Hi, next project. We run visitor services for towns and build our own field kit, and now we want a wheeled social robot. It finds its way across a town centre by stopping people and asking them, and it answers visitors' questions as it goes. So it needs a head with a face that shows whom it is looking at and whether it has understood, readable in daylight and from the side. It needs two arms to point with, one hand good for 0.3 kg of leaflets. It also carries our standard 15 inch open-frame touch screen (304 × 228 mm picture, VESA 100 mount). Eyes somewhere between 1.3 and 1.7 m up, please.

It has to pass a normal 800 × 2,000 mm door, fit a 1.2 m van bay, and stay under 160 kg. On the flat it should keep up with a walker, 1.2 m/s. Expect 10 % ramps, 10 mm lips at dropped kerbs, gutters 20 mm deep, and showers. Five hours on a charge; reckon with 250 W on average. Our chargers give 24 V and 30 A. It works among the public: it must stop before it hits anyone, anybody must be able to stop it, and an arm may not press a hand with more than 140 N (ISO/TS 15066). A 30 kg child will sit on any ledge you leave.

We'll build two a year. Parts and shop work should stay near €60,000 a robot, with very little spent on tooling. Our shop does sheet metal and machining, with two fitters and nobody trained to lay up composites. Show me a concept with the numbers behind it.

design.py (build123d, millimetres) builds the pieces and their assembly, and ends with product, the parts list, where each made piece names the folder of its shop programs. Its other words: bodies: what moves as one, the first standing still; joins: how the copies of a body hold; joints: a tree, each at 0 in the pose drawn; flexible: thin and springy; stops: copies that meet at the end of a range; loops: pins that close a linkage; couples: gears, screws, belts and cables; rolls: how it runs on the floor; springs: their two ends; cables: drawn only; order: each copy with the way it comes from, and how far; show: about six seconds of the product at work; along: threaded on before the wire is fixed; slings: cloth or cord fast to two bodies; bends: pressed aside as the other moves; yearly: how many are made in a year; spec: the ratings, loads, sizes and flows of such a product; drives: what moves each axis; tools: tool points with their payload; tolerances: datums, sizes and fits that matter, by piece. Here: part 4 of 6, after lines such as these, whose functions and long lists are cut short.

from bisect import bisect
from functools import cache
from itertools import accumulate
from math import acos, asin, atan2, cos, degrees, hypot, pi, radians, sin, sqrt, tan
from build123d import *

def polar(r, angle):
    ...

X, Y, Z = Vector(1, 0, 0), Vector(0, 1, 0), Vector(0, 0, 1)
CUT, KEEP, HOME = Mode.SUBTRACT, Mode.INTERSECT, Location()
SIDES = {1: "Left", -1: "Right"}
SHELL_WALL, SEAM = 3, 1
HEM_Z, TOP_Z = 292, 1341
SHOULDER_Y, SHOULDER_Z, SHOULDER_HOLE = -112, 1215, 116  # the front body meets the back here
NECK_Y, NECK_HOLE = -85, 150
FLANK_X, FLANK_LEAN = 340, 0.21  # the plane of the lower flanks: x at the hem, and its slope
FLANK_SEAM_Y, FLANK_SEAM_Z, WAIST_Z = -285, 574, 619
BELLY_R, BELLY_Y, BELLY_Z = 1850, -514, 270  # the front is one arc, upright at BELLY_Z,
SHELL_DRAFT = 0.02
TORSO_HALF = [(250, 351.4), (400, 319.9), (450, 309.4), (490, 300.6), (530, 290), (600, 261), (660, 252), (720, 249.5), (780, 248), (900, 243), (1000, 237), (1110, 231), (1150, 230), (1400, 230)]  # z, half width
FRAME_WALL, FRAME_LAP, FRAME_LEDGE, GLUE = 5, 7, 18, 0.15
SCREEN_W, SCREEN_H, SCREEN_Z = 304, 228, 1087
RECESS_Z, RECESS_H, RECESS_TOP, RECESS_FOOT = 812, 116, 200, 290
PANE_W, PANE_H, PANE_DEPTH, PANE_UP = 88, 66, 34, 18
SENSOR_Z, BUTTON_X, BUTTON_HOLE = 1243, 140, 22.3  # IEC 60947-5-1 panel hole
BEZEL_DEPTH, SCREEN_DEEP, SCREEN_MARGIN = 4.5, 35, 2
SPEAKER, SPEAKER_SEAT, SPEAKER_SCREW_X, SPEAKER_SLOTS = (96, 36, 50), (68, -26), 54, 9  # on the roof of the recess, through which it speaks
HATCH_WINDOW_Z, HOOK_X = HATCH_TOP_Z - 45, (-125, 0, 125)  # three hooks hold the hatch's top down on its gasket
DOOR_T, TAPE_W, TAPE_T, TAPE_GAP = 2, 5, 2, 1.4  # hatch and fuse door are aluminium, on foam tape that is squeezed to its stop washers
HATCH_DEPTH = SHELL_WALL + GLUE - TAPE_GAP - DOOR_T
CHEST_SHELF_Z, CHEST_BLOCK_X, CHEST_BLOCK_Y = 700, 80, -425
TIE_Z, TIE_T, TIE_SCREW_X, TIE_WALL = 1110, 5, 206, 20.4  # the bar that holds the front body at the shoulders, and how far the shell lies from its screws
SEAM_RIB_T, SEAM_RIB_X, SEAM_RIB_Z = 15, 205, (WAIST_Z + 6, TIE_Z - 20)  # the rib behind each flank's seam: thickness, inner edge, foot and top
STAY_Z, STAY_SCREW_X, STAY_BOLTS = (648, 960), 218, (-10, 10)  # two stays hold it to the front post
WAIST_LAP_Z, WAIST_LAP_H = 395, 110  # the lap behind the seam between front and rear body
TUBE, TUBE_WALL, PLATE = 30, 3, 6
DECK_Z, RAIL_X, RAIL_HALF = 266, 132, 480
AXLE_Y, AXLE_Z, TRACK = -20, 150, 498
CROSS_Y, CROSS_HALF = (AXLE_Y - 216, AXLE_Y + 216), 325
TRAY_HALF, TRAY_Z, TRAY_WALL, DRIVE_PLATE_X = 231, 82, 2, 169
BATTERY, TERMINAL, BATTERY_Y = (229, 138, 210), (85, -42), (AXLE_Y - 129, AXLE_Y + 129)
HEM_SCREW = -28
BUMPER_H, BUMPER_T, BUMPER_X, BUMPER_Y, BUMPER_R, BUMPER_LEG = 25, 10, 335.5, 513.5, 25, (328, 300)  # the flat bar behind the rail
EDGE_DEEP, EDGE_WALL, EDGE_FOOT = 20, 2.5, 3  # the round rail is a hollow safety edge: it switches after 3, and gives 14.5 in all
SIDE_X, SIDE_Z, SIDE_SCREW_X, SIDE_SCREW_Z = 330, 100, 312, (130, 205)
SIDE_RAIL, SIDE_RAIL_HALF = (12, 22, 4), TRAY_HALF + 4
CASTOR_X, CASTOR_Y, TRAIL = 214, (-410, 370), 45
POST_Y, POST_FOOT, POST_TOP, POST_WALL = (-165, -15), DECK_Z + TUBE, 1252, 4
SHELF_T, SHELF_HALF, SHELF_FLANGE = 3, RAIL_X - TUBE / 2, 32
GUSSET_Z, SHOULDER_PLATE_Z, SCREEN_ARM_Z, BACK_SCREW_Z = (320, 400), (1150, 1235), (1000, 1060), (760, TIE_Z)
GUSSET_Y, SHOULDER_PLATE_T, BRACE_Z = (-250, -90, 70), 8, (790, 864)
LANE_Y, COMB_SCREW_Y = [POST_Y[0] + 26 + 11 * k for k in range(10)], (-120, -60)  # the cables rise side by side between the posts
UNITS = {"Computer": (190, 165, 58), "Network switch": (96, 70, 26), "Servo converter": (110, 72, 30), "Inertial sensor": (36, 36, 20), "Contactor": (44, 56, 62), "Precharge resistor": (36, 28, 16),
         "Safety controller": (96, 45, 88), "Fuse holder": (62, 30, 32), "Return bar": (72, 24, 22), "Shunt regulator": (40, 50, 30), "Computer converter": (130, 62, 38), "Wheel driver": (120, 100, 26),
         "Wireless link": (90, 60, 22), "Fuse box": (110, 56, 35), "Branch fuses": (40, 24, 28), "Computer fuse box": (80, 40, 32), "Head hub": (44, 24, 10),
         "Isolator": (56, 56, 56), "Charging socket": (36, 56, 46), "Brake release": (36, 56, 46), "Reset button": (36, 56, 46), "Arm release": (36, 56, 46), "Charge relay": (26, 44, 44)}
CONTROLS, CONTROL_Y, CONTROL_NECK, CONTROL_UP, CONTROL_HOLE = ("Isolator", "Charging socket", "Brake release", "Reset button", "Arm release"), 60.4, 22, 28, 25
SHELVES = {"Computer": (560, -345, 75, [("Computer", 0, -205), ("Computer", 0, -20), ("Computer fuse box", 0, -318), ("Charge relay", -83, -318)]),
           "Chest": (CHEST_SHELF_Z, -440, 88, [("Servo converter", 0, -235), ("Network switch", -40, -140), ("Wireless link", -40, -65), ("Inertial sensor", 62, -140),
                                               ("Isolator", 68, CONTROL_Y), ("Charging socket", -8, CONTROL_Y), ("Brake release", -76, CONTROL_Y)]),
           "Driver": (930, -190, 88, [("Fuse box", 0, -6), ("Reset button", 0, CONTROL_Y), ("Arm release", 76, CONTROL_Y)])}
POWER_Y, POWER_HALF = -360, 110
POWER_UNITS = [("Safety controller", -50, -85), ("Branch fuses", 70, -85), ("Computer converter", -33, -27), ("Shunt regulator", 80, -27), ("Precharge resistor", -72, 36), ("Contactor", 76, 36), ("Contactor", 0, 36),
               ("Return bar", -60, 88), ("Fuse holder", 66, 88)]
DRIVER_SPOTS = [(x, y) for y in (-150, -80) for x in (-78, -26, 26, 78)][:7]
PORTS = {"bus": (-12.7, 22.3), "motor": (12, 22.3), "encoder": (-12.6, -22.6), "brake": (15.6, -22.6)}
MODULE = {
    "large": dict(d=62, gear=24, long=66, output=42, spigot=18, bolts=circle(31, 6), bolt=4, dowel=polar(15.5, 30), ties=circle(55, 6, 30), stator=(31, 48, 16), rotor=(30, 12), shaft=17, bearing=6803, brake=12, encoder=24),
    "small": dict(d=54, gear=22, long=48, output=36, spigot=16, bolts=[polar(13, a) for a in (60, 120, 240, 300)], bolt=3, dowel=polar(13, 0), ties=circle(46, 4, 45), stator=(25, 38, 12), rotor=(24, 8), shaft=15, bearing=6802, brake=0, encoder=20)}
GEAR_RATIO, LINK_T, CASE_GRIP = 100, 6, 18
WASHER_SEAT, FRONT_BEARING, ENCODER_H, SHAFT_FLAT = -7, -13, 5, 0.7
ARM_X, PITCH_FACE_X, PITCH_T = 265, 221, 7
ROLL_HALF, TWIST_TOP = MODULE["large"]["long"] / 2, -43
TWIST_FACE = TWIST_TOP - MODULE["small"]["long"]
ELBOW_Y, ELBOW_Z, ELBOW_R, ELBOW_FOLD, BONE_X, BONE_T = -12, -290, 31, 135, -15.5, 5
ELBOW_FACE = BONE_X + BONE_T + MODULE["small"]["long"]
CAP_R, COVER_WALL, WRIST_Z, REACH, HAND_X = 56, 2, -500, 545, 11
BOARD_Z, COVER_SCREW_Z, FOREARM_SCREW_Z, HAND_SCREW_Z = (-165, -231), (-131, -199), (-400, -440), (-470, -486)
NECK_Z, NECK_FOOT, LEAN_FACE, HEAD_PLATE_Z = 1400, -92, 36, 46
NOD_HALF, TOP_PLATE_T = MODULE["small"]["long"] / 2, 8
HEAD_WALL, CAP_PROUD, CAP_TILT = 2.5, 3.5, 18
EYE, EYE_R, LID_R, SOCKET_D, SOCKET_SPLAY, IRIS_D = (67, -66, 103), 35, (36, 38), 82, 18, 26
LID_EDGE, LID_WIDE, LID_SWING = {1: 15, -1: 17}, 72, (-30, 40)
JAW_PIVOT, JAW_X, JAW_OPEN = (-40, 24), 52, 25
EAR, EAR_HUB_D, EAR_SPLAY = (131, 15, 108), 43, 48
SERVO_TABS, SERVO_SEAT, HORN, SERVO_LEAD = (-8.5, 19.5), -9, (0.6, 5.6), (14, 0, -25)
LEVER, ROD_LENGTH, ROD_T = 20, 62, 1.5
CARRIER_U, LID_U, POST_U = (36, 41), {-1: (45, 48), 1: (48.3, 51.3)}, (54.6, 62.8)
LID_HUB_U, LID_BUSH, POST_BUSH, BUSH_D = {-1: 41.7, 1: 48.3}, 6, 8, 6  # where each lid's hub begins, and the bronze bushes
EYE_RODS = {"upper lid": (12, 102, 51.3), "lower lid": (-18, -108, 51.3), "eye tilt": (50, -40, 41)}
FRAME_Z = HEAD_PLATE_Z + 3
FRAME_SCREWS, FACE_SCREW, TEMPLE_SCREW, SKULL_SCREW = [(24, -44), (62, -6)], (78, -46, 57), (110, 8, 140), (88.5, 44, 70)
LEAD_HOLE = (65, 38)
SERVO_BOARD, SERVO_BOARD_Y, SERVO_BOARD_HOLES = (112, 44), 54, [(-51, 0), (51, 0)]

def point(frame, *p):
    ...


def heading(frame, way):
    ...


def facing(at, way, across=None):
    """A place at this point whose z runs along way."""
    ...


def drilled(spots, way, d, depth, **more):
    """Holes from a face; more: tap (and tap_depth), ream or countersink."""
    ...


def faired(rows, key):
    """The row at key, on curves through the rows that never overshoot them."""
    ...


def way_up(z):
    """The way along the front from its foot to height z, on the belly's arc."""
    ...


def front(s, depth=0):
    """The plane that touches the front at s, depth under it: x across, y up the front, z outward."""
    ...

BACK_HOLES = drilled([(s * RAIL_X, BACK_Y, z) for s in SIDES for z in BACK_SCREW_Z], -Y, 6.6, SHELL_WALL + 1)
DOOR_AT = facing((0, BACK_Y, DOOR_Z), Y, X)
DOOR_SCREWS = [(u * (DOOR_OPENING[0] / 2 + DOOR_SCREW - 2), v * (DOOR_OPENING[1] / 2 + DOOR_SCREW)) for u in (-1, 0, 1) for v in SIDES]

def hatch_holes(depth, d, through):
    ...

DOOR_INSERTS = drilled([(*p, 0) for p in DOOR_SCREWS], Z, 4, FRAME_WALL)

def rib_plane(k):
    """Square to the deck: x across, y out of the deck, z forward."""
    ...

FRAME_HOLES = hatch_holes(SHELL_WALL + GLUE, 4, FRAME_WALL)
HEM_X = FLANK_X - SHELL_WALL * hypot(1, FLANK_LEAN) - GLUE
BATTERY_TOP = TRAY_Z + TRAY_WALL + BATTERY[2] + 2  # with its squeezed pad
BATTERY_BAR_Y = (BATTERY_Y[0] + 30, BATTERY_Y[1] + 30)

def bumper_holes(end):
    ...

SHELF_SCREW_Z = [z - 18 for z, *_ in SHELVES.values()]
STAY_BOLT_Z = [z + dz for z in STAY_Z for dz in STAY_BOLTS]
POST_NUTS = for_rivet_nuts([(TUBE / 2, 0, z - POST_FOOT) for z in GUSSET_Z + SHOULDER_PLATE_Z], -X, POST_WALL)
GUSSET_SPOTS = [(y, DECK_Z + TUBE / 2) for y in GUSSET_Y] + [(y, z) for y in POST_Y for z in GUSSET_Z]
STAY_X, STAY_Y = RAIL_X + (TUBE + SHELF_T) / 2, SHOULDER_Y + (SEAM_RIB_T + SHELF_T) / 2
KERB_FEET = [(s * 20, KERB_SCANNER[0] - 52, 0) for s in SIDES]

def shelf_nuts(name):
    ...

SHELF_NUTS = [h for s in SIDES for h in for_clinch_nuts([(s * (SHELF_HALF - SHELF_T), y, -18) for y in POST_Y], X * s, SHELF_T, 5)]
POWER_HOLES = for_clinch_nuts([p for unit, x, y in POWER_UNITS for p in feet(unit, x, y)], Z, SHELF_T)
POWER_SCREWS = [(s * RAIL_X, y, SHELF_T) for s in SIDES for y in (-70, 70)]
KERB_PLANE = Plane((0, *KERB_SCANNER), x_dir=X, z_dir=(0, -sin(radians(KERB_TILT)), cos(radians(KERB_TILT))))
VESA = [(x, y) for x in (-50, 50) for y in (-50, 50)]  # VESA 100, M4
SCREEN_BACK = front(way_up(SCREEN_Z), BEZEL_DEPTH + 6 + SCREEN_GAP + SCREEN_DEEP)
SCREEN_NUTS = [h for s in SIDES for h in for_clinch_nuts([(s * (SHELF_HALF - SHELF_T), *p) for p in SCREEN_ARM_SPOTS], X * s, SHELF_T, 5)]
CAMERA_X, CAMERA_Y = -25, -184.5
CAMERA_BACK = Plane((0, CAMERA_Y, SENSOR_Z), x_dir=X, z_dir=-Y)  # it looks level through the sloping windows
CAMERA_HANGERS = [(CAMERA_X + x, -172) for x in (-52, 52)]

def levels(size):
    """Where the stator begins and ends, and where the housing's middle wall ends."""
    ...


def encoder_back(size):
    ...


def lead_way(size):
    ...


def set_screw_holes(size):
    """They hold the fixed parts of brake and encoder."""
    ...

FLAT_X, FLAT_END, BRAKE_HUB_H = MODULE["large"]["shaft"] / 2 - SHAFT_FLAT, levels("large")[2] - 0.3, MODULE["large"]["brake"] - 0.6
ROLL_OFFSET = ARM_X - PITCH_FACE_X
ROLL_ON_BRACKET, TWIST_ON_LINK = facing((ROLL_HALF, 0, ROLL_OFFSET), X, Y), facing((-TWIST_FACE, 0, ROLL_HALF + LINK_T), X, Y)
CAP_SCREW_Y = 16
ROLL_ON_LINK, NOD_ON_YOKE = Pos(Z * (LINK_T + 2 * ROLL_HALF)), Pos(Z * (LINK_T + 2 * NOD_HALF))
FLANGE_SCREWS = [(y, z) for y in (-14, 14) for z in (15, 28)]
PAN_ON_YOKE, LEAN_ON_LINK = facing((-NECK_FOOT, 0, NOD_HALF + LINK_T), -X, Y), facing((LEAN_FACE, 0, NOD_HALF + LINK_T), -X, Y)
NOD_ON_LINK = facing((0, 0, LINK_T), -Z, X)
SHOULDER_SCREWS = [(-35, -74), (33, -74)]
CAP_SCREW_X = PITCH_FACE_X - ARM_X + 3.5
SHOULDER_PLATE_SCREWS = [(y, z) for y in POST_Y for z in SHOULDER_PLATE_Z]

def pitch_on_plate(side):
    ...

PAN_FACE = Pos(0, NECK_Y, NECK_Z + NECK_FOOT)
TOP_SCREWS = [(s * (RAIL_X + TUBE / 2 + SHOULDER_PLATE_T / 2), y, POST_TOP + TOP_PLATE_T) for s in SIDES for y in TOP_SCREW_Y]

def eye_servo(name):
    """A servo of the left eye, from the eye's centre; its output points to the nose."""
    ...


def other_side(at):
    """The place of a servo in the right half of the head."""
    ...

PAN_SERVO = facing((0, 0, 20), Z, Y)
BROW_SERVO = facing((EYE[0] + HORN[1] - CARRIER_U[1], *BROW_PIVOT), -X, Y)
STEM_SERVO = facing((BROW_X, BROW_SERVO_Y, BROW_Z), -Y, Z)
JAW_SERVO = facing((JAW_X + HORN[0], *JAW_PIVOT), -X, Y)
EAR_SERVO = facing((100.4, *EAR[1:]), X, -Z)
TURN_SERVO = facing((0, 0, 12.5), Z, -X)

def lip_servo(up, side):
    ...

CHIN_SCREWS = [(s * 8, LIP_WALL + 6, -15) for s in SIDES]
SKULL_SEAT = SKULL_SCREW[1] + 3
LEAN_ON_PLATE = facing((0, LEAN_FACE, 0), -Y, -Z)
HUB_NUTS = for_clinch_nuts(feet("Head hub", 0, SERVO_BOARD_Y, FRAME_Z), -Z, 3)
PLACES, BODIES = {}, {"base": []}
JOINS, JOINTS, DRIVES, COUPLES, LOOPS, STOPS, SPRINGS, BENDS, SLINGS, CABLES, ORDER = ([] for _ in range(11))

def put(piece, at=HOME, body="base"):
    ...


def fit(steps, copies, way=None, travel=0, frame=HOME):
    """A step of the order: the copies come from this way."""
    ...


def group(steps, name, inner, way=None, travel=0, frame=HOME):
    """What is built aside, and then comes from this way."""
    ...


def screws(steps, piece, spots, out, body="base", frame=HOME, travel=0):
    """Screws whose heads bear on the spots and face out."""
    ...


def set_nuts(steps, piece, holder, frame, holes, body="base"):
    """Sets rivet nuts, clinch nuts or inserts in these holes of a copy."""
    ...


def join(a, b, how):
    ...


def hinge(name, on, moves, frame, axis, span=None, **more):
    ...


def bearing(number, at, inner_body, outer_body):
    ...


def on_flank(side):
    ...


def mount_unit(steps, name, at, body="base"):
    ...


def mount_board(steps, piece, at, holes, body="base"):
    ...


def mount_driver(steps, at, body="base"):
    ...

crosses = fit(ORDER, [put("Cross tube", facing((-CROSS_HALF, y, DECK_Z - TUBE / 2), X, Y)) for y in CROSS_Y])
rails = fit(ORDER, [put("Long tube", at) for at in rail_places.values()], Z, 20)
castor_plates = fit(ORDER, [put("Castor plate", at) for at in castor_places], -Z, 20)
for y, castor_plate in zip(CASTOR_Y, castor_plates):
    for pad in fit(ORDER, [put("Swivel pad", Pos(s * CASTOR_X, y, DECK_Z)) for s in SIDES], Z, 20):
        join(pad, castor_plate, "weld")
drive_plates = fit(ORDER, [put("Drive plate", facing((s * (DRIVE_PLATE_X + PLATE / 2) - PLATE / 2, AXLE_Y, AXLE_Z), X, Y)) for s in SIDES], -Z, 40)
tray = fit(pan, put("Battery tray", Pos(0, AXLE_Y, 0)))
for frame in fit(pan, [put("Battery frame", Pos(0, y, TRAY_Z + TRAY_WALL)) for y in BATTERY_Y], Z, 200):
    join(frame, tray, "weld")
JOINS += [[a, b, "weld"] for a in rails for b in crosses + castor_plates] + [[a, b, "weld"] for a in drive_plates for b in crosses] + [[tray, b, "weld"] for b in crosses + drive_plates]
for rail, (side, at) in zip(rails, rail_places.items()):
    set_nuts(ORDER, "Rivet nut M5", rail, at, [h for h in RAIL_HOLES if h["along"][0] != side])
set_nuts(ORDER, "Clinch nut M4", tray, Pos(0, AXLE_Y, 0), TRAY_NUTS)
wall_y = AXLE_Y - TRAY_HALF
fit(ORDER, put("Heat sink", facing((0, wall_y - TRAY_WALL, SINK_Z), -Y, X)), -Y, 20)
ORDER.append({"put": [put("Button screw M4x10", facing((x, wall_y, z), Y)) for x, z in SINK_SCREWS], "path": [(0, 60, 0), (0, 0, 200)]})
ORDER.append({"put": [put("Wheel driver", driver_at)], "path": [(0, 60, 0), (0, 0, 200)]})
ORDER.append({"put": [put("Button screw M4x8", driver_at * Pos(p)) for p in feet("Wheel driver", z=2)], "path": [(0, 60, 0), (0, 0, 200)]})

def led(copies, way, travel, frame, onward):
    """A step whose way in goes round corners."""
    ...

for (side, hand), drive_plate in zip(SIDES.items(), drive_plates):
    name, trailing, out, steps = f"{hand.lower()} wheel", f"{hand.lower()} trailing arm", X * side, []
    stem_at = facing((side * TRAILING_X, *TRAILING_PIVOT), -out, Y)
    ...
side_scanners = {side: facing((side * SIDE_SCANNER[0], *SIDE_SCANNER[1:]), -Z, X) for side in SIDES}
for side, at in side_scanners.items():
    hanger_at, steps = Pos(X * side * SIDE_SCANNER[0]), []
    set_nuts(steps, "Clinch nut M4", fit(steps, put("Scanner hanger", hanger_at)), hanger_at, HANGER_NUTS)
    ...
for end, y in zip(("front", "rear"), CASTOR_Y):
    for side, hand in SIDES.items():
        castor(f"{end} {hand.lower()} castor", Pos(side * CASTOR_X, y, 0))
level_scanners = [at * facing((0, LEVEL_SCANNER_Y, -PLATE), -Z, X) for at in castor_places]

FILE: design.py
for at in level_scanners:
    fit(ORDER, put("Laser scanner", at), -Z, 20)
    screws(ORDER, "Cap screw M3x12", [(x, 0, -PLATE) for x in (-20, 20)], -Z, frame=at)
power_at, steps = Pos(0, POWER_Y, DECK_Z + TUBE), []
set_nuts(steps, "Clinch nut M4", fit(steps, put("Power plate", power_at)), power_at, POWER_HOLES)
group(ORDER, "power plate", steps, Z, 20)
screws(ORDER, "Button screw M5x16", POWER_SCREWS, Z, frame=power_at)
for unit, x, y in POWER_UNITS:
    mount_unit(ORDER, unit, power_at * Pos(x, y, SHELF_T))

def shelf(name):
    """The steps that fit a shelf out on the bench."""
    (z, _, _, units), steps = SHELVES[name], []
    at = Pos(Z * z)
    sheet = fit(steps, put(f"{name} shelf", at))
    set_nuts(steps, "Clinch nut M4", sheet, at, shelf_nuts(name))
    set_nuts(steps, "Clinch nut M5", sheet, at, SHELF_NUTS)
    for side in SIDES if name != "Computer" else ():
        fit(steps, put("Cable comb", at * Pos(side * SHELF_HALF, sum(POST_Y) / 2, -18) * Rot(0, 90 - 90 * side, 0)), X * side, 40)
        screws(steps, "Tapping screw 2.9x9.5", [(side * (SHELF_HALF - SHELF_T), y, z - 18) for y in COMB_SCREW_Y], -X * side)
    for unit, x, y in units:
        copy = mount_unit(steps, unit, at * Pos(x, y, 0))
        if unit in CONTROLS:
            join(fit(steps, put("Foam washer", at * facing((x, y + UNITS[unit][1] / 2, CONTROL_UP), Y)), Y, 35), copy, "glue")
    for x, y in DRIVER_SPOTS if name == "Driver" else ():
        mount_driver(steps, at * Pos(x, y, 0))
    if name == "Chest":
        kerb = []
        fit(kerb, put("Scanner bracket"))
        fit(kerb, put("Laser scanner", KERB_PLANE.location), KERB_PLANE.z_dir, 20)
        screws(kerb, "Cap screw M3x8", [(x, 0, -3) for x in (-20, 20)], -Z, frame=KERB_PLANE.location)
        group(steps, "kerb scanner", kerb, Z, 20)
        screws(steps, "Button screw M4x8", [(x, y, z + 3) for x, y, _ in KERB_FEET], Z)
    return steps


def posts(steps, side):
    for y in POST_Y:
        at, inner = facing((side * RAIL_X, y, POST_FOOT), Z, X * side), []
        post = fit(inner, put("Torso post", at))
        set_nuts(inner, "Rivet nut M5", post, at, POST_NUTS)
        group(steps, post.lower(), inner, X * side, 40)


def post_screws(steps, side, spots):
    screws(steps, "Cap screw M5x40", [(side * (RAIL_X + TUBE / 2), *p) for p in spots], X * side)


# The torso is built as a ladder, on its side: the shelves are laid on the right posts, and the left posts on them.
ladder, steps = shelf("Chest"), []
posts(ladder, -1)
set_nuts(steps, "Clinch nut M5", fit(steps, put("Screen bracket", SCREEN_BACK.location)), SCREEN_BACK.location, SCREEN_NUTS)
for name, inner in (("driver shelf", shelf("Driver")), ("computer shelf", shelf("Computer")), ("screen bracket", steps)):
    group(ladder, name, inner, X, 40)
rungs = [(y, z) for y in POST_Y for z in SHELF_SCREW_Z] + [(POST_Y[0], z) for z in SCREEN_ARM_Z]
post_screws(ladder, -1, rungs)
posts(ladder, 1)
post_screws(ladder, 1, rungs)


def across_posts(piece, thick, y, out, heights, screw):
    spots = [Vector(s * RAIL_X, y, z) for s in SIDES for z in heights]
    fit(ladder, put(piece, facing(Y * y + out * TUBE / 2, out, Z.cross(out))), out, 10)
    screws(ladder, screw, [p + out * (TUBE / 2 + thick) for p in spots], out)
    fit(ladder, [put("Lock nut M5", facing(p - out * TUBE / 2, -out)) for p in spots], -out, 12)


for y, out in zip(POST_Y, (-Y, Y)):
    across_posts("Cross brace", SHELF_T, y, out, BRACE_Z, "Cap screw M5x40")
fit(ladder, [put("Back spacer", facing((s * RAIL_X, POST_Y[1] + TUBE / 2, z), Y)) for s in SIDES for z in BACK_SCREW_Z], Y, 15)
screws(ladder, "Cap screw M5x40", [(s * RAIL_X, POST_Y[1] - TUBE / 2, z) for s in SIDES for z in BACK_SCREW_Z], -Y)
across_posts("Tie bar", TIE_T, POST_Y[0], -Y, [TIE_Z], "Cap screw M5x45")
for side in SIDES:
    fit(ladder, [put("Flank stay", Pos(Z * z) * Rot(0, 90 - 90 * side, 0)) for z in STAY_Z], X * side, 10)
    screws(ladder, "Cap screw M5x40", [(side * (RAIL_X + TUBE / 2 + SHELF_T), POST_Y[0], z) for z in STAY_BOLT_Z], X * side)
    fit(ladder, [put("Lock nut M5", facing((side * SHELF_HALF, POST_Y[0], z), -X * side)) for z in STAY_BOLT_Z], -X * side, 12)
group(ORDER, "torso", ladder, Z, 60)
for side in SIDES:
    fit(ORDER, put("Gusset", facing((side * (RAIL_X + TUBE / 2 + 1.5) - 1.5, 0, 0), X, Y)), X * side, 20)
    screws(ORDER, "Button screw M5x16", [(side * (RAIL_X + TUBE / 2 + 3), *p) for p in GUSSET_SPOTS], X * side)
fit(ORDER, put("Touch screen", SCREEN_BACK.location), SCREEN_BACK.z_dir, 20)
led([put("Button screw M4x8", SCREEN_BACK.location * facing((*p, -SHELF_T), -Z)) for p in VESA], -Z, 55, SCREEN_BACK.location, [(0, 350, 0)])


MODULES = {}


# Torque at a joint is 0.7 x 100 times the motor's; the driver's 2.5 A set the peak.
def module(steps, name, size, face, flange, housing_body, output_body, **rating):
    """Builds a joint module on the bench; face and flange are its output face, as housing and output are turned.
    The bearings are pressed on the loose shaft and slide into their seats; the encoder's rings are drawn on by a bolt through the bore."""
    m, Size, rotor, (top, floor, wall) = MODULE[size], size.title(), f"{name} rotor", levels(size)
    at = lambda z: face * Pos(Z * z)
    gear = fit(steps, [put(f"{Size} gear case", face, housing_body), put(f"{Size} gear output", flange, output_body)])
    guide = fit(steps, put(f"{Size} guide tube", face, output_body), -Z, 25, face)
    washer = fit(steps, put(f"{Size} wave washer", at(FRONT_BEARING + 5), output_body), -Z, 65, face)
    spindle, stator = [], []
    shaft = fit(spindle, put(f"{Size} rotor shaft", face, rotor))
    magnets = fit(spindle, put(f"{Size} rotor", at(top - 2 - m["rotor"][1]), rotor), -Z, 45, face)
    wave = fit(spindle, put(f"{Size} wave generator", at(1 - m["gear"]), rotor), Z, 20, face)
    front_rings = fit(spindle, bearing(m["bearing"], at(FRONT_BEARING), rotor, output_body), Z, 10, face)
    rear_rings = fit(spindle, bearing(m["bearing"], at(floor - 6), rotor, housing_body), -Z, 30, face)
    group(steps, f"{name} spindle", spindle, -Z, 65, face)
    housing = fit(stator, put(f"{Size} joint housing", face, housing_body))
    winding = fit(stator, put(f"{Size} stator", at(floor), housing_body), Z, 25, face)
    group(steps, f"{name} housing", stator, -Z, 50, face)
    screws(steps, "Cap screw M3x25", [(*p, CASE_GRIP - m["gear"]) for p in m["ties"]], Z, housing_body, face, 35)
    if m["brake"]:
        fit(steps, [put("Brake", at(wall - m["brake"]), housing_body), put("Brake hub", at(FLAT_END - BRAKE_HUB_H), rotor)], -Z, 25, face)
    back = encoder_back(size)
    _, fast, slow = fit(steps, [put(f"{Size} encoder", at(back), housing_body), put(f"{Size} encoder ring", at(back + 2.7), rotor), put(f"{Size} encoder output ring", at(back + 0.2), output_body)], -Z, 25, face)
    screws(steps, "Set screw M3x6", [(-m["stator"][1] / 2 - 5.98, 0, h["at"][2]) for h in set_screw_holes(size)], -X, housing_body, face, 10)
    JOINS.extend([[guide, gear[1], "press"], [washer, gear[1], "press"], [magnets, shaft, "glue"], [winding, housing, "glue"], [slow, guide, "press"]] + [[part, shaft, "press"] for part in (wave, front_rings[0], rear_rings[0], fast)])
    MODULES[name] = size, face, housing_body
    DRIVES.append({"joint": name, "by": [winding, magnets], **rating} | ({"brake": True} if m["brake"] else {}))
    COUPLES.append({"follows": rotor, "drive": name, "ratio": -GEAR_RATIO, "between": [wave, gear[1]], "unit": True})
    return lambda axis: hinge(rotor, housing_body, rotor, face, axis)


def tie(steps, size, face, thick, body):
    m = MODULE[size]
    screws(steps, f"Countersunk screw M3x{10 if thick < 5 else 12 if thick < 8 else 16}", [(*p, -m["long"] - thick) for p in m["ties"]], -Z, body, face)


def sleeve(steps, size, face, thick, link, body):
    """Lines the hole of a link through which a module's cable comes."""
    at = face * Pos(lead_way(size), 0, -MODULE[size]["long"] - max(thick, LINK_T))
    join(fit(steps, put("Cable sleeve", at, body), -Z, 8, face), link, "press")


def bolt(steps, size, face, thick, body):
    m = MODULE[size]
    screws(steps, f"Countersunk screw M{m['bolt']}x{10 if thick < 6 else 12}", [(*p, thick) for p in m["bolts"]], Z, body, face)


def arm(side):
    Hand, name = SIDES[side], SIDES[side].lower()
    shoulder, top, upper, fore = (f"{name} {link}" for link in ("shoulder", "arm top", "upper arm", "forearm"))
    centre, out = Pos(side * ARM_X, SHOULDER_Y, SHOULDER_Z), X * side
    at = lambda x, y, z: (side * x, y, z)
    pitch = centre * facing(at(-ROLL_OFFSET, 0, 0), out, Y)
    roll = pitch * ROLL_ON_BRACKET
    link = centre * facing((0, -ROLL_HALF - LINK_T, 0), Y, -Z)
    twist = centre * facing((0, 0, TWIST_FACE), -Z, -out)
    elbow = centre * facing(at(ELBOW_FACE, ELBOW_Y, ELBOW_Z), out, Y)

    mount, plate = [], facing(at(RAIL_X + TUBE / 2, 0, 0), out, Y * side)
    rotor = module(mount, f"{name} shoulder pitch", "large", plate * pitch_on_plate(side), pitch, "base", shoulder, rated=20, peak=30, speed=60)
    wall = fit(mount, put(f"{Hand} shoulder plate", plate), -out, 10)
    sleeve(mount, "large", plate * pitch_on_plate(side), SHOULDER_PLATE_T, wall, "base")
    tie(mount, "large", pitch, SHOULDER_PLATE_T, "base")
    group(ORDER, f"{name} pitch module", mount, out, 30)
    screws(ORDER, "Button screw M5x20", [at(RAIL_X + TUBE / 2 + SHOULDER_PLATE_T, *p) for p in SHOULDER_PLATE_SCREWS], out)
    fit(ORDER, put("Pitch bracket", pitch, shoulder), out, 10)
    bolt(ORDER, "large", pitch, PITCH_T, shoulder)
    hinge(f"{name} shoulder pitch", "base", shoulder, centre, -X, [-40, 180])
    rotor(Z * -side)

    steps, inner = [], []
    rotor = module(steps, f"{name} arm twist", "small", link * TWIST_ON_LINK, twist, top, upper, rated=7.8, peak=16, speed=90)
    sleeve(steps, "small", link * TWIST_ON_LINK, LINK_T, fit(steps, put("Roll link", link, top), Z, 10), top)
    tie(steps, "small", twist, LINK_T, top)
    roll_rotor = module(inner, f"{name} shoulder roll", "large", link * ROLL_ON_LINK, roll, top, shoulder, rated=20, peak=30, speed=60)
    group(steps, f"{name} roll module", inner, Z, 70)
    tie(steps, "large", link * ROLL_ON_LINK, LINK_T, top)
    hinge(f"{name} shoulder roll", shoulder, top, centre, Y * -side, [0, 90])
    roll_rotor(Z * side)
    hinge(f"{name} arm twist", top, upper, centre, Z * side, [-135, 60])  # free once the arm is raised; as it hangs, the torso is in the way
    rotor(Z * -side)
    fit(steps, put("Twist flange", twist, upper), -Z, 10)
    bolt(steps, "small", twist, LINK_T, upper)

    inner = []
    rotor = module(inner, f"{name} elbow", "small", elbow * Rot(0, 0, 45 * side), elbow, upper, fore, rated=7, peak=16, speed=90)
    fit(inner, put(f"{Hand} upper arm bone", centre, upper), -out, 10)
    tie(inner, "small", elbow * Rot(0, 0, 45 * side), BONE_T, upper)
    for z in BOARD_Z:
        mount_driver(inner, centre * facing(at(BONE_X + BONE_T, 0, z), out, Y), upper)
    group(steps, upper, inner, -Z, 50)
    screws(steps, "Button screw M4x10", [at(BONE_X + BONE_T, y, TWIST_FACE - z) for y, z in FLANGE_SCREWS], out, upper, centre)
    hinge(f"{name} elbow", upper, fore, centre * Pos(0, ELBOW_Y, ELBOW_Z), -X, [0, ELBOW_FOLD])
    rotor(Z * -side)

    def covers(link, body, piece, spots):
        halves = [fit(steps, put(f"{Hand} {link} {half} cover", centre, body), out * way, 70) for half, way in (("inner", -1), ("outer", 1))]
        screws(steps, piece, [at(*p) for p in spots], -out, body, centre)
        return halves

    housing = PLACES["Large joint housing"]
    for half in covers("shoulder", top, "Tapping screw 2.9x9.5", [(-3, *p) for p in SHOULDER_SCREWS]):
        join(half, f"Large joint housing-{len(housing)}", "clamp")
    sleeved = covers("upper arm", upper, "Tapping screw 2.9x16", [(BONE_X - 2, 0, z) for z in COVER_SCREW_Z])
    inner = []
    fit(inner, put(f"{Hand} forearm bone", centre, fore))
    hand = fit(inner, put("Hand", centre * facing(at(HAND_X, 2, WRIST_Z), Z, out), fore), -out, 25)
    screws(inner, "Tapping screw 2.9x13", [at(HAND_X + 3 + BONE_T, 2, z) for z in HAND_SCREW_Z], out, fore, centre)
    group(steps, fore, inner, out, 50)
    bolt(steps, "small", elbow, BONE_T, fore)
    sleeved += covers("forearm", fore, "Tapping screw 2.9x16", [(HAND_X + 1, 2, z) for z in FOREARM_SCREW_Z])
    gaiters = [fit(steps, put(f"{Hand} {piece}", centre, upper), Y * way, 70) for piece, way in (("elbow gaiter", -1), ("elbow gaiter back", 1))]
    JOINS.extend([[*gaiters, "sew"]] + [[gaiter, cover, "glue"] for gaiter in gaiters for cover in sleeved])  # closed by hand on the arm; only the cuffs are stuck down
    SLINGS.extend([gaiter, upper, fore] for gaiter in gaiters)

    ORDER.extend([{"group": f"{name} arm", "steps": steps}, {"put": [f"@{name} arm"], "path": [(0, -5, 0), (side * 90, 0, 0)]}])
    bolt(ORDER, "large", roll, PITCH_T, shoulder)
    fit(ORDER, put("Shoulder cap", centre * Rot(0, 0, 90 - 90 * side), shoulder), Z, 100)
    screws(ORDER, "Cap screw M3x12", [at(CAP_SCREW_X, y, 32) for y in (-CAP_SCREW_Y, CAP_SCREW_Y)], Z, shoulder, centre)
    return {"on": hand, "at": point(centre, *at(HAND_X, 2, 8 - REACH)), "payload_kg": 0.3}


TOOLS = [arm(side) for side in SIDES]

HEAD = Pos(0, NECK_Y, NECK_Z)
YOKE = HEAD * facing((-NOD_HALF - LINK_T, 0, 0), X, -Z)
NOD_LINK = HEAD * facing((NOD_HALF + LINK_T, 0, 0), -X, Y)
pan_face, nod_face, LEAN = YOKE * PAN_ON_YOKE, NOD_LINK * NOD_ON_LINK, NOD_LINK * LEAN_ON_LINK
neck, inner = [], []
rotor = module(neck, "neck pan", "small", PAN_FACE, pan_face, "base", "neck", rated=3, peak=12, speed=120)
sleeve(neck, "small", PAN_FACE, TOP_PLATE_T, fit(neck, put("Top plate"), -Z, 10), "base")
tie(neck, "small", pan_face, TOP_PLATE_T, "base")
camera = []
fit(camera, put("Camera bracket"))
camera_at = Pos(X * CAMERA_X) * CAMERA_BACK.location
fit(camera, put("Depth camera", camera_at), Z, 10, camera_at)
screws(camera, "Cap screw M3x12", [(x, 0, -6) for x in (-18, 18)], -Z, frame=camera_at)
group(neck, "depth camera", camera, -Z, 40)
screws(neck, "Tapping screw 2.9x16", [(*p, POST_TOP + TOP_PLATE_T) for p in CAMERA_HANGERS], Z)
join(fit(neck, put("Drip tray", Pos(0, NECK_Y, POST_TOP + TOP_PLATE_T)), Z, 70), "Top plate-1", "glue")
hinge("neck pan", "base", "neck", HEAD, Z, [-60, 60])
rotor(Z)
yoke = fit(neck, put("Pan yoke", YOKE, "neck"), Z, 10)
bolt(neck, "small", pan_face, LINK_T, "neck")
rotor = module(inner, "neck nod", "small", YOKE * NOD_ON_YOKE, nod_face, "neck", "nod", rated=5, peak=16, speed=90)
group(neck, "nod module", inner, X, 20)
tie(neck, "small", nod_face, LINK_T, "neck")
sleeve(neck, "small", YOKE * NOD_ON_YOKE, LINK_T, yoke, "neck")
hinge("neck nod", "neck", "nod", HEAD, X, [-30, 30])  # free with the jaw wide open; to keep the head off the shoulders, the controller takes a third of the pan and of the lean off this range
rotor(Z)
group(ORDER, "neck", neck, Z, 80)
screws(ORDER, "Cap screw M4x16", TOP_SCREWS, Z)


SERVOS = {}


def servo(steps, name, at, on, moves, speed, kind="Micro", turned_by=0, long=6.5):
    """Screws a servo into its wall; name is the axis that it drives."""
    pair = fit(steps, [put(f"{kind} servo", at, on), put(f"{kind} servo output", at * Rot(0, 0, turned_by), moves)], Z, 20, at)
    screws(steps, f"Tapping screw 2.2x{long}", [(x, 0, SERVO_SEAT + 2) for x in SERVO_TABS], Z, on, at)
    torque = {"Micro": 0.16, "Strong": 0.63}[kind]
    DRIVES.append({"joint": name, "by": pair, "rated": torque, "peak": round(1.25 * torque, 2), "speed": speed})
    SERVOS[name] = on, at
    return pair[1]


def horn_screw(steps, at, body):
    screws(steps, "Cap screw M2x6", [(0, 0, HORN[1])], Z, body, at)


def half_face(side):
    Hand, name, steps = SIDES[side], SIDES[side].lower(), []
    sided = (lambda at: at) if side > 0 else other_side
    centre, nose = HEAD * Pos(side * EYE[0], *EYE[1:]), X * -side
    frame = fit(steps, put(f"{Hand} eye frame", HEAD, "head"))
    join(fit(steps, put("Post bush", centre * facing(nose * (POST_U[0] + 0.1), nose), "head"), nose, 12), frame, "glue")
    for what, (_, lever, _) in EYE_RODS.items():
        at, crank = centre * sided(eye_servo(what)), f"{name} {what} crank"
        servo(steps, f"{name} {what}", at, "head", crank, 300 if what == "eye tilt" else 400, turned_by=-side * lever)
        hinge(crank, "head", crank, at, Z)

    carrier, ball, inner, eye = f"{name} eye carrier", f"{name} eyeball", [], []
    fit(inner, put(f"{Hand} eye carrier", centre, carrier))
    servo(inner, f"{name} eye pan", centre * PAN_SERVO, carrier, ball, 300)
    eyeball = fit(eye, put("Eyeball", centre, ball))
    join(fit(eye, put("Eye camera", centre * facing((0, 0, 0), -Y), ball), -Y, 20), eyeball, "glue")
    inner.extend([{"group": ball, "steps": eye}, {"put": [f"@{ball}"], "path": [(0, 0, 4), (0, -60, 0)]}])
    horn_screw(inner, centre * PAN_SERVO, ball)
    group(steps, carrier, inner, -Y, 90)
    hinge(f"{name} eye tilt", "head", carrier, centre, X, [-30, 30])
    hinge(f"{name} eye pan", carrier, ball, centre, Z, [-45, 45])
    for up, what in ((-1, "lower lid"), (1, "upper lid")):
        body, inner = f"{name} {what}", []
        lid = fit(inner, put(f"{Hand} {what}", centre, body))
        join(fit(inner, put("Lid bush", centre * facing(nose * LID_HUB_U[up], nose), body), nose, 8), lid, "glue")
        group(steps, body, inner, Vector(0, -1, up * 0.8).normalized(), 70)
        hinge(body, "head", body, centre, X * -up, list(LID_SWING))
    fit(steps, put("Eye axle screw", centre * facing(nose * CARRIER_U[1], nose), carrier), nose, 30)
    for what, (way, lever, face) in reversed(EYE_RODS.items()):
        at = centre * sided(eye_servo(what))
        fit(steps, put("Crank", at * Rot(0, 0, -side * lever), f"{name} {what} crank"), nose, 6)
        horn_screw(steps, at, f"{name} {what} crank")
        body, link = carrier if what == "eye tilt" else f"{name} {what}", f"{name} {what} rod"
        near = nose * face + Vector(0, *polar(LEVER, lever))
        far = near + Vector(0, *polar(ROD_LENGTH, way))
        fit(steps, put("Push rod", centre * facing(near + nose * 0.15, nose, far - near), link), nose, 3)
        fit(steps, [put("Rod screw", centre * facing(p, nose), b) for p, b in ((near, body), (far, f"{name} {what} crank"))], nose, 6)
        hinge(link, body, link, centre * Pos(near), X)
        LOOPS.append({"between": [link, f"{name} {what} crank"], "at": point(centre, far), "axis": (1, 0, 0)})

    lift_at, tilt_at, carrier, brow, inner = HEAD * sided(BROW_SERVO), HEAD * sided(STEM_SERVO), f"{name} brow carrier", f"{name} brow", []
    servo(steps, f"{name} brow lift", lift_at, "head", carrier, 300)
    fit(inner, put(f"{Hand} brow carrier", HEAD, carrier))
    output = servo(inner, f"{name} brow tilt", tilt_at, carrier, brow, 300)
    stem = fit(inner, put("Brow stem", tilt_at, brow), -Y, 6)
    join(stem, output, "glue")
    steps.extend([{"group": carrier, "steps": inner}, {"put": [f"@{carrier}"], "path": [tuple(nose * 5), (0, 0, 50)]}])
    horn_screw(steps, lift_at, carrier)
    hinge(f"{name} brow lift", "head", carrier, lift_at, Z * side, [-5, 15])
    hinge(f"{name} brow tilt", carrier, brow, tilt_at, Z * side, [-20, 20])

    raise_at, hub_at, hub, ear = HEAD * sided(EAR_SERVO), HEAD * facing((side * EAR[0], *EAR[1:]), Z, X * side), f"{name} ear hub", f"{name} ear"
    turn_at, splay = hub_at * TURN_SERVO, 180 + side * (90 - EAR_SPLAY)
    servo(steps, f"{name} ear raise", raise_at, "head", hub, 200)
    socket = fit(steps, put("Ear hub", hub_at, hub), -nose, 6)
    horn_screw(steps, raise_at, hub)
    join(fit(steps, put("Microphone", hub_at * facing((1, -side * 9, -7), Y * -side), hub), -Y, 8), socket, "glue")
    servo(steps, f"{name} ear turn", turn_at, hub, ear, 200, turned_by=splay, long=13)
    stem_at = turn_at * Rot(0, 0, splay)
    ear_stem = fit(steps, put("Ear stem", stem_at, ear), Z, 6)
    horn_screw(steps, turn_at, ear)
    hinge(f"{name} ear raise", "head", hub, hub_at, X * side, [-60, 60])
    hinge(f"{name} ear turn", hub, ear, turn_at, Z * -side, [-30, 90])
    group(head, f"{name} half of the face", steps, Z, 20)
    ear_at = stem_at * facing((0, -side * 1.5, -12.5), Y * -side, X * side)
    return [(f"{Hand} brow", HEAD, brow, stem, heading(HEAD, -Y)), (f"{Hand} ear", ear_at, ear, ear_stem, heading(ear_at, Z))]


def lip_cranks(steps, up, on):
    cranks = []
    for side, hand in SIDES.items():
        name, at = f"{'upper' if up > 0 else 'lower'} lip {hand.lower()} corner", HEAD * lip_servo(up, side)
        servo(steps, name, at, on, name, 300, "Strong")
        cranks.append(fit(steps, put(f"{'Upper' if up > 0 else 'Lower'} lip crank", at, name), -Y, 6))
        horn_screw(steps, at, name)
        hinge(name, on, name, at, Z * side, [-45, 45])
    return cranks


head, inner = [], []
rotor = module(head, "neck lean", "small", HEAD * LEAN_ON_PLATE, LEAN, "head", "nod", rated=5, peak=16, speed=90)
fit(head, put("Nod link", NOD_LINK, "nod"), -Y, 10)
bolt(head, "small", LEAN, LINK_T, "nod")
plate = fit(inner, put("Head plate", HEAD, "head"))
set_nuts(inner, "Clinch nut M4", plate, HEAD, HUB_NUTS, "head")
for grommet in fit(inner, [put("Grommet", HEAD * Pos(s * LEAD_HOLE[0], LEAD_HOLE[1], FRAME_Z), "head") for s in SIDES], Z, 6):
    join(grommet, plate, "press")
mount_unit(inner, "Head hub", HEAD * facing((0, SERVO_BOARD_Y, HEAD_PLATE_Z), -Z, X), "head")
group(head, "head plate", inner, Y, 70)
tie(head, "small", LEAN, 3, "head")
sleeve(head, "small", HEAD * LEAN_ON_PLATE, 3, plate, "head")
hinge("neck lean", "nod", "head", HEAD, Y, [-30, 30])
rotor(Z)
SERVO_BOARD_AT = HEAD * Pos(0, SERVO_BOARD_Y, FRAME_Z)
mount_board(head, "Servo board", SERVO_BOARD_AT, SERVO_BOARD_HOLES, "head")
soft = [item for side in SIDES for item in half_face(side)]
screws(head, "Tapping screw 2.9x9.5", [(s * FRAME_SCREWS[1][0], FRAME_SCREWS[1][1], HEAD_PLATE_Z) for s in SIDES], -Z, "head", HEAD)

mouth, jaw = [], []
mouth_frame = fit(mouth, put("Mouth frame", HEAD, "head"))
upper_cranks = lip_cranks(mouth, 1, "head")
servo(mouth, "jaw", HEAD * JAW_SERVO, "head", "jaw", 250, "Strong")
hinge("jaw", "head", "jaw", HEAD * JAW_SERVO, -Z, [0, JAW_OPEN])
fit(jaw, put("Jaw frame", HEAD, "jaw"))
lower_cranks = lip_cranks(jaw, -1, "jaw")
chin = fit(jaw, put("Chin", HEAD, "jaw"), -Y, 70)
screws(jaw, "Tapping screw 2.9x13", CHIN_SCREWS, Y, "jaw", HEAD)
mouth.extend([{"group": "jaw", "steps": jaw}, {"put": ["@jaw"], "path": [(-4, 0, 0), (0, 0, -50)]}])
horn_screw(mouth, HEAD * JAW_SERVO, "jaw")
jaw_at = HEAD * facing((-JAW_X, *JAW_PIVOT), -X)
fit(mouth, put("Jaw sleeve", jaw_at, "jaw"), -X, 15)
join(fit(mouth, bearing(623, jaw_at * Pos(Z * 5), "jaw", "head"), -X, 10)[1], mouth_frame, "glue")
screws(mouth, "Tapping screw 2.9x16", [(0, 0, 9)], Z, "jaw", jaw_at)
group(head, "mouth", mouth, -Z, 20)
screws(head, "Tapping screw 2.9x13", [(s * FRAME_SCREWS[0][0], FRAME_SCREWS[0][1], HEAD_PLATE_Z - 4) for s in SIDES], -Z, "head", HEAD)


def mount_head():
    ORDER.extend([{"group": "head", "steps": head}, {"put": ["@head"], "path": [(5, 0, 0), (0, 0, 120)]}])
    bolt(ORDER, "small", nod_face, LINK_T, "nod")
    face = fit(ORDER, put("Face", HEAD, "head"), -Y, 150)
    screws(ORDER, "Tapping screw 2.9x13", [(s * FACE_SCREW[0], *FACE_SCREW[1:]) for s in SIDES], Y, "head", HEAD, 170)
    screws(ORDER, "Tapping screw 2.9x16", [(s * TEMPLE_SCREW[0], *TEMPLE_SCREW[1:]) for s in SIDES], Y, "head", HEAD, 120)
    fit(ORDER, put("Skull cap", HEAD * Rot(CAP_TILT, 0, 0), "head"), Y, 230)
    screws(ORDER, "Tapping screw 2.9x9.5", [(s * SKULL_SCREW[0], SKULL_SEAT, SKULL_SCREW[2]) for s in SIDES], Y, "head", HEAD)
    for piece, at, body, holder, way in soft + [("Upper lip", HEAD, "head", face, -Y), ("Lower lip", HEAD, "jaw", chin, -Y)]:
        join(fit(ORDER, put(piece, at, body), way, 12), holder, "press")
    BENDS.extend([["Upper lip-1", crank] for crank in upper_cranks] + [["Lower lip-1", crank] for crank in lower_cranks])


# The shells go on before the head
def with_insert(steps, piece, at, hole, shell, way):
    """A printed block with its insert, bonded into a shell."""
    inner = []
    part = fit(inner, put(piece, at))
    join(fit(inner, put("Insert M5", at * facing(hole, -Z)), -Z, 10, at), part, "press")
    group(steps, part.lower(), inner, way, 30)
    join(part, shell, "glue")


def hem_block(steps, shell, side, y, x=HEM_X, yaw=0):
    at = Pos(side * x, y, HEM_Z) * Rot(0, 0, 90 - 90 * side - side * yaw)
    with_insert(steps, "Hem block", at, (HEM_SCREW, 0, DECK_Z - HEM_Z), shell, X * -side)
    return point(at, HEM_SCREW, 0, DECK_Z - HEM_Z)


steps, panel = [], []
front_body = fit(steps, put("Front body"))
frame = fit(steps, put("Panel frame"), Vector(0, 1, -0.4).normalized(), 60)
join(frame, front_body, "glue")
set_nuts(steps, "Insert M3", frame, HOME, FRAME_HOLES)
join(fit(steps, put("Hatch gasket"), -Y, 10), frame, "glue")
nose_x = faired(TORSO_HALF, HEM_Z)[0] + SHELL_DRAFT * (CASTOR_Y[0] - SHOULDER_Y) - (FLANK_X - HEM_X)
front_feet = [hem_block(steps, front_body, side, CASTOR_Y[0], nose_x, degrees(SHELL_DRAFT)) for side in SIDES]
for side in SIDES:
    with_insert(steps, "Chest block", Pos(side * CHEST_BLOCK_X, CHEST_BLOCK_Y, CHEST_SHELF_Z), (0, 0, 0), frame, Y)
tie_feet = [(side * TIE_SCREW_X, POST_Y[0] - TUBE / 2 - TIE_T, TIE_Z) for side in SIDES]
for side, foot in zip(SIDES, tie_feet):
    with_insert(steps, "Shoulder block", facing(foot, -Y, (side, 0, 0.04)), (0, 0, 0), front_body, X * -side)
for side in SIDES:
    at, inner = facing((0, SHOULDER_Y, 0), Y * -side, X * side), []
    rib = fit(inner, put("Seam rib", at))
    set_nuts(inner, "Insert M5", rib, HOME, drilled([(side * STAY_SCREW_X, SHOULDER_Y + SEAM_RIB_T / 2, z) for z in STAY_Z], -Y, 6, SEAM_RIB_T))
    group(steps, rib.lower(), inner, X * -side, 30)
    join(rib, front_body, "glue")
front_panel = fit(panel, put("Front panel"))
sensors, recess = front(way_up(SENSOR_Z)).location, front(way_up(RECESS_Z)).location
screen, speaker_at, inner = front(way_up(SCREEN_Z)).location, recess * facing((0, *SPEAKER_SEAT), Y, X), []
liner = fit(inner, put("Recess liner", recess))
join(fit(inner, put("Scanner window", recess * Pos(0, PANE_UP, -PANE_DEPTH - 4.1)), -Z, 10, recess), liner, "glue")
fit(inner, put("Loudspeaker", speaker_at), Z, 10, speaker_at)
screws(inner, "Tapping screw 2.9x9.5", [(s * SPEAKER_SCREW_X, 0, 2) for s in SIDES], Z, frame=speaker_at)
group(panel, "recess", inner, -Z, 15, recess)
join(liner, front_panel, "glue")
for piece, at, way in (("Screen bezel", screen, -Z), ("Sensor window", sensors * Pos(Z * (-SHELL_WALL - 2.3)), -Z), ("Sensor surround", sensors * Pos(Z * 0.03), Z)):
    join(fit(panel, put(piece, at), way, 15, at), front_panel, "glue")
join(fit(panel, put("Screen gasket", screen * Pos(Z * (-BEZEL_DEPTH - 6))), -Z, 10, screen), "Screen bezel-1", "glue")
fit(panel, [put("Stop button", sensors * Pos(X * side * BUTTON_X)) for side in SIDES], Z, 25, sensors)
fit(panel, [put("Stop button contacts", sensors * Pos(side * BUTTON_X, 0, -SHELL_WALL - 0.1)) for side in SIDES], -Z, 25, sensors)
group(steps, "front panel", panel, Vector(0, -1, 0.55).normalized(), 70)
join(front_panel, frame, "glue")
group(ORDER, "front body", steps, -Y, 420)
screws(ORDER, "Cap screw M5x16", [(x, y, z - PLATE) for x, y, z in front_feet], -Z)
ORDER.append({"put": [put("Cap screw M5x12", facing((side * CHEST_BLOCK_X, CHEST_BLOCK_Y, CHEST_SHELF_Z - SHELF_T), -Z)) for side in SIDES], "path": [(0, 0, -80), (0, -150, 0)]})
screws(ORDER, "Cap screw M5x16", [(x, y + TIE_T, z) for x, y, z in tie_feet], Y)
screws(ORDER, "Cap screw M5x12", [(side * STAY_SCREW_X, STAY_Y + SHELF_T / 2, z) for side in SIDES for z in STAY_Z], Y)

steps = []
back_shell = fit(steps, put("Back shell"))
join(fit(steps, put("Gutter"), -Z, 40), back_shell, "glue")
for seal in fit(steps, [put(piece, Pos(Y * SHOULDER_Y) * Rot(0, 0, 90 - 90 * side)) for piece in ("Seam seal", "Flank seal") for side in SIDES], -Y, 5):
    join(seal, back_shell, "glue")
frame_at, door_at, inner = DOOR_AT * Pos(Z * (-SHELL_WALL - GLUE - FRAME_WALL)), DOOR_AT * Pos(Z * TAPE_GAP), []
door_frame = fit(inner, put("Door frame", frame_at))
set_nuts(inner, "Insert M3", door_frame, frame_at, DOOR_INSERTS)
group(steps, "door frame", inner, -Y, 20)
join(door_frame, back_shell, "glue")
join(fit(steps, put("Door gasket", DOOR_AT), Y, 5), back_shell, "glue")
group(ORDER, "back shell", steps, Y, 250)
screws(ORDER, "Button screw M5x12", [h["at"] for h in BACK_HOLES], Y)
steps = []
door = fit(steps, put("Fuse door", door_at))
for washer in fit(steps, [put("Stop washer", DOOR_AT * Pos(*p)) for p in DOOR_SCREWS], -Y, 5):
    join(washer, door, "glue")
group(ORDER, "fuse door", steps, Y, 20)
screws(ORDER, "Button screw M3x12", [(*p, DOOR_T) for p in DOOR_SCREWS], Z, frame=door_at)

# With the rear body and the two bars off, each battery is lifted by its strap over the cross tube and drawn back under the computer shelf; only its own leads cross that way.
for y in BATTERY_Y:
    ORDER.append({"put": [put("Battery", Pos(0, y, TRAY_Z + TRAY_WALL))], "path": [(0, 0, DECK_Z + 4 - TRAY_Z - TRAY_WALL), (0, 280 - y, 0), (0, 0, 400)]})
for y in BATTERY_BAR_Y:
    steps = []
    bar = fit(steps, put("Battery bar", Pos(0, y, BATTERY_TOP)))
    join(fit(steps, put("Battery pad", Pos(0, y, BATTERY_TOP)), -Z, 5), bar, "glue")
    ORDER.extend([{"group": bar.lower(), "steps": steps}, {"put": [f"@{bar.lower()}"], "path": [(0, 0, 50), (320, 0, 0)]}])
for side in SIDES:
    ORDER.append({"put": [put("Button screw M5x16", facing((side * RAIL_X, y, BATTERY_TOP + 3), Z)) for y in BATTERY_BAR_Y], "path": [(0, 0, 40), (side * 200, 0, 0)]})

steps = []
rear_body = fit(steps, put("Rear body"))
for k, piece in enumerate(("Front deck rib", "Rear deck rib")):
    join(fit(steps, put(piece, rib_plane(k).location), -Y, 60, rib_plane(k).location), rear_body, "glue")
rear_feet = [hem_block(steps, rear_body, side, y, HEM_X + 0.1) for y in (CASTOR_Y[1], CROSS_Y[0]) for side in SIDES]
for side, hand in SIDES.items():
    join(fit(steps, put(f"{hand} fender", on_flank(side)), X * side, 20), rear_body, "glue")
    lap_at = on_flank(side) * Pos(side * FLANK_SEAM_Y, WAIST_LAP_Z - HEM_Z, 0) * Rot(0, 0, 90 - 90 * side)
    join(fit(steps, put("Waist lap", lap_at), X * -side, 20), rear_body, "glue")
ORDER.extend([{"group": "rear body", "steps": steps}, {"put": ["@rear body"], "path": [(0, 90, 0), (0, 0, 36), (0, 950, 0)]}])
screws(ORDER, "Cap screw M5x16", [(x, y, z - PLATE) for x, y, z in rear_feet[:2]], -Z)
screws(ORDER, "Cap screw M5x40", [(x, y, z - TUBE) for x, y, z in rear_feet[2:]], -Z)

steps, hooks = [], front(way_up(HATCH_WINDOW_Z) - 15).location
hatch = fit(steps, put("Hatch"))
for hook in fit(steps, [put("Hatch hook", hooks * Pos(X * x)) for x in HOOK_X], -Z, 10, hooks):
    join(hook, hatch, "glue")
for hole in hatch_holes(HATCH_DEPTH + DOOR_T, 0, 0):
    join(fit(steps, put("Stop washer", facing(hole["at"], hole["along"])), Vector(hole["along"]), 5), hatch, "glue")
ORDER.extend([{"group": "hatch", "steps": steps}, {"put": ["@hatch"], "turn": {"at": (0, BELLY_Y + BELLY_R, BELLY_Z), "axis": (1, 0, 0), "angle": 0.32}, "from": (0, -1, 0), "travel": 40}])
for hole in hatch_holes(HATCH_DEPTH, 0, 0):
    screws(ORDER, "Button screw M3x8", [hole["at"]], -Vector(hole["along"]))
mount_head()

for side in SIDES:
    at, steps = Pos(0, AXLE_Y, 0) * Rot(0, 0, 90 - 90 * side), []
    box = fit(steps, put("Side box", at))
    for s in SIDES:
        for nut in fit(steps, [put("Clinch nut M5", at * facing((SIDE_SCREW_X, s * (TRAY_HALF - 2), z), -Y * s)) for z in SIDE_SCREW_Z], -Y * s, 5, at):
            join(nut, box, "press")
    join(fit(steps, put("Side rail", at * facing((SIDE_X + SIDE_RAIL[0] / 2, 0, SIDE_Z + 8), Y, X)), X, 10, at), box, "glue")
    group(ORDER, f"{SIDES[side].lower()} side box", steps, X * side, 60)
    for s in SIDES:
        screws(ORDER, "Button screw M5x10", [(SIDE_SCREW_X, s * (TRAY_HALF + TRAY_WALL), z) for z in SIDE_SCREW_Z], Y * s, frame=at)
for end, (piece, way) in enumerate((("Front bumper", -1), ("Rear bumper", 1))):
    at, steps = Pos(0, way * BUMPER_Y, DECK_Z + BUMPER_H / 2) * Rot(0, 0, 90 - 90 * way), []
    bow = fit(steps, put(piece, at))
    join(fit(steps, put(piece.replace("bumper", "safety edge"), at), Y, 360, at), bow, "glue")
    group(ORDER, piece.lower(), steps, Y, 360, at)
    screws(ORDER, "Button screw M5x20", [Vector(h["at"]) - Z * PLATE for h in bumper_holes(end)], -Z, frame=at)


# ======== Cables

def cable(d, *way, finish="black rubber"):
    """A cable round corners; a body's name stands before those that move with it."""
    corners, body = [], "base"
    for item in way:
        if isinstance(item, str):
            body = item
        else:
            corners.append((body, Vector(item)))
    runs = [b - a for (_, a), (_, b) in zip(corners, corners[1:])]
    mark = lambda body, p, run: [body, [round(v, 2) for v in p], [round(v, 3) for v in run.normalized()]]
    through = [mark(*corners[0], runs[0])]
    for (body, p), u, v in zip(corners[1:], runs, runs[1:]):
        back = max(3.2 * d * tan(radians(u.get_angle(v)) / 2), 1)
        through += [mark(body, p - u.normalized() * back, u), mark(body, p + v.normalized() * back, v)]
    CABLES.append({"d": d, "finish": finish, "through": through + [mark(*corners[-1], runs[-1])]})


def plug(unit, x, y, z, copy=0):
    """From a unit's top straight up to height z."""
    top = point(PLACES[unit][copy], x, y, UNITS[unit][2])
    return [top, (*top[:2], z)]


def socket(unit, x, y, z, copy=0):
    return plug(unit, x, y, z, copy)[::-1]


def pole(copy, side, z):
    top = point(PLACES["Battery"][copy], side * TERMINAL[0], TERMINAL[1], BATTERY[2] + 6)
    return [top, (*top[:2], z)]


def behind(control, x, up, out):
    """Toward the terminals of a control, which face forward."""
    return [point(PLACES[control][0], x, -UNITS[control][1] / 2 - y, up) for y in (out, 0)]


def riser(side, lane, low, high):
    """Up between the posts, outside the shelves."""
    y = LANE_Y[lane]
    return [(side * 85, y, low), (side * RAIL_X, y, low), (side * RAIL_X, y, high), (side * 85, y, high)]


OUTSIDE = RAIL_X + 27  # between gusset and drive plate, clear of the batteries' way


def from_base(unit, x, y, side, lane, high, copy=0):
    """From a unit on the power plate round the front post, and up a lane."""
    low, along = 490 - 7 * lane, LANE_Y[lane]
    return [*plug(unit, x, y, low, copy), (side * OUTSIDE, -228, low), (side * OUTSIDE, along - 8, low), (side * RAIL_X, along, low + 40), *riser(side, lane, low, high)[2:]]


def before_post(side, x, y, low, high):
    """Up in front of a front post, to which it is tied."""
    return [(side * x, POST_Y[0] - y, z) for z in (low, high)]


def behind_post(side, x, low, high):
    """Back past the gusset and up behind a rear post, to which it is tied."""
    y, wide = POST_Y[1] + 21, side * (OUTSIDE + 8)
    return [(wide, -250, low), (wide, y, low), (side * x, y, low + 40), (side * x, y, high)]


def at_wheel_driver(side, x, y, z):
    return [(side * x, wall_y + y, z), (side * UNITS["Wheel driver"][0] / 2, wall_y + y, z)]


def down_to_wheels(side, high, row):
    y, z = (-208, 200) if row else (-195, 191)
    return [(side * OUTSIDE, -252, high), (side * OUTSIDE, y, high), (side * OUTSIDE, y, z), *at_wheel_driver(side, 122, 7 if row else 19, z)]


def port(copy, where, rise, x=0):
    """From a plug of a joint driver, square to the board."""
    return [point(PLACES["Joint driver board"][copy], PORTS[where][0] + x, PORTS[where][1], z) for z in (1.6, rise)]


# The 60 A circuit, in single cores of 10 mm2
RED, GREY, MAIN = "red rubber", "grey plastic", 6
cable(MAIN, *pole(0, -1, 335), *pole(1, 1, 335)[::-1])
cable(MAIN, *pole(0, 1, 356), *socket("Fuse holder", 22, 0, 356), finish=RED)
cable(MAIN, *pole(1, -1, 350), *socket("Return bar", 28, 0, 350))
cable(MAIN, *from_base("Fuse holder", -22, 0, 1, 6, 742), *behind("Isolator", -14, 42, 30), finish=RED)
cable(MAIN, *from_base("Contactor", 12, 14, 1, 7, 730), *behind("Isolator", 14, 30, 30), finish=RED)
cable(MAIN, *plug("Fuse holder", -22, 9, 520), (44, -370, 520), (-40, -370, 630), *socket("Charge relay", 5, -14, 630), finish=RED)
cable(MAIN, *plug("Charge relay", -6, 14, 660), (-85, -200, 660), *riser(-1, 6, 660, 764), (0, -20, 764), *behind("Charging socket", 8, 24, 18), finish=RED)
cable(3, *plug("Charge relay", -6, -4, 668), (-102, -200, 668), (-102, LANE_Y[8] - 16, 668), (-102, LANE_Y[8], 655), *riser(-1, 8, 655, 778)[1:], *socket("Charging socket", 0, -14, 778))
cable(MAIN, *from_base("Return bar", -28, 0, -1, 7, 736), *behind("Charging socket", -8, 36, 30))
cable(MAIN, *plug("Contactor", 12, -4, 386), *socket("Branch fuses", 12, 0, 386), finish=RED)
cable(MAIN, *plug("Contactor", -12, 14, 384), *socket("Contactor", 12, 14, 384, 1), finish=RED)
cable(MAIN, *plug("Contactor", -12, 22, 404, 1), *down_to_wheels(1, 404, 1), finish=RED)
cable(MAIN, *plug("Return bar", -18, 0, 404), *down_to_wheels(-1, 404, 1))
cable(MAIN, *from_base("Contactor", -12, 12, 1, 5, 1000, 1), *socket("Fuse box", 46, 18, 1000), finish=RED)
cable(MAIN, *from_base("Return bar", -8, 0, -1, 5, 1000), *socket("Fuse box", -46, 18, 1000))
cable(MAIN, *plug("Contactor", -12, -8, 394, 1), *socket("Shunt regulator", -10, 12, 394), finish=RED)
cable(MAIN, *plug("Return bar", 18, 0, 414), *socket("Shunt regulator", -10, -12, 414))
for x, z in ((12, 376), (-12, 382)):
    cable(3, *plug("Contactor", x, 2, z, 1), *socket("Precharge resistor", -x, x / 2, z), finish=RED)
for d, unit, x, y, tap, z in ((4, "Computer converter", 50, 20, 0, 368), (2, "Safety controller", 40, -14, -12, 398)):
    cable(d, *plug("Branch fuses", tap, 0, z), *socket(unit, x, y, z), finish=RED)
    cable(d, *plug("Return bar", 2 - tap * 0.7, 0, z), *socket(unit, x - 72, -y, z))
# The stop circuit
for copy in (0, 1):
    cable(5, *plug("Safety controller", 42 - 10 * copy, 14, 424 - 18 * copy), *socket("Contactor", 0, -22, 424 - 18 * copy, copy))
cable(5, *plug("Safety controller", -42, 14, 412), *down_to_wheels(-1, 412, 0))
cable(3, *from_base("Safety controller", -22, 14, -1, 4, 745), *socket("Wireless link", -30, 0, 745))
cable(3, *from_base("Safety controller", 12, 14, 1, 4, 1010), *socket("Reset button", 0, 0, 1010))
for unit, x, post_x, z in (("Brake release", -20, 124, 478), ("Charging socket", -10, 130, 484)):
    cable(3, *plug("Safety controller", x, -14, z), *behind_post(-1, post_x, z, 736), (-100, 14, 764 + z - 478), *socket(unit, 0, 0, 764 + z - 478))
cable(3, *plug("Branch fuses", -12, 8, 480), *behind_post(1, 150, 480, 992), *socket("Arm release", 12, 22, 992), finish=RED)
cable(3, *plug("Fuse box", 36, 22, 992), *socket("Arm release", -12, 22, 992))
for side in SIDES:
    button = sensors * Pos(X * side * BUTTON_X)
    cable(4, *plug("Safety controller", 20 * side, -2, 500), *before_post(side, 141, 32, 500, 1140), point(button, 0, -34, -36), point(button, 0, -14, -36))
EDGE_Y, EDGE_Z = BUMPER_Y + BUMPER_T / 2 + EDGE_FOOT, DECK_Z
cable(3, (-100, -EDGE_Y, EDGE_Z), (-100, -EDGE_Y, 254), (-100, -490, 254), (-100, -490, 402), *socket("Safety controller", -32, -14, 402))
cable(3, (-100, EDGE_Y, EDGE_Z), (-100, EDGE_Y, 254), (-100, 262, 254), (-172, 262, 254), (-172, 262, 312), (-172, -300, 312), (-172, -380, 400), *socket("Safety controller", -42, 0, 400))


def scanner_lead(end, x):
    return [point(level_scanners[end], x * (1 - 2 * end), y, 12) for y in (-26, -48 - 102 * end)]


cable(3, *scanner_lead(0, -8), (-8, -397, 282), (-8, -238, 282), (-8, -238, 432), *socket("Safety controller", 0, 14, 432))
cable(3, *scanner_lead(1, -8), (-167, 255, 248), (-167, 255, 305), (-167, -300, 305), (-167, -380, 406), *socket("Safety controller", -32, 2, 406))
for side, at in side_scanners.items():
    rising = lambda y, z: [point(at, -26 * side, y, 12), point(at, -40 * side, y, 12), (*point(at, -40 * side, y, 0)[:2], z)]
    cable(3, *rising(-4, 350), (side * 185, -400, 445), *socket("Safety controller", 32 * side - 10, -14, 445))
    cable(4, *rising(-12, 400), *before_post(side, RAIL_X, 22, 540, 742), *socket("Network switch", 24 * side, -26, 742))
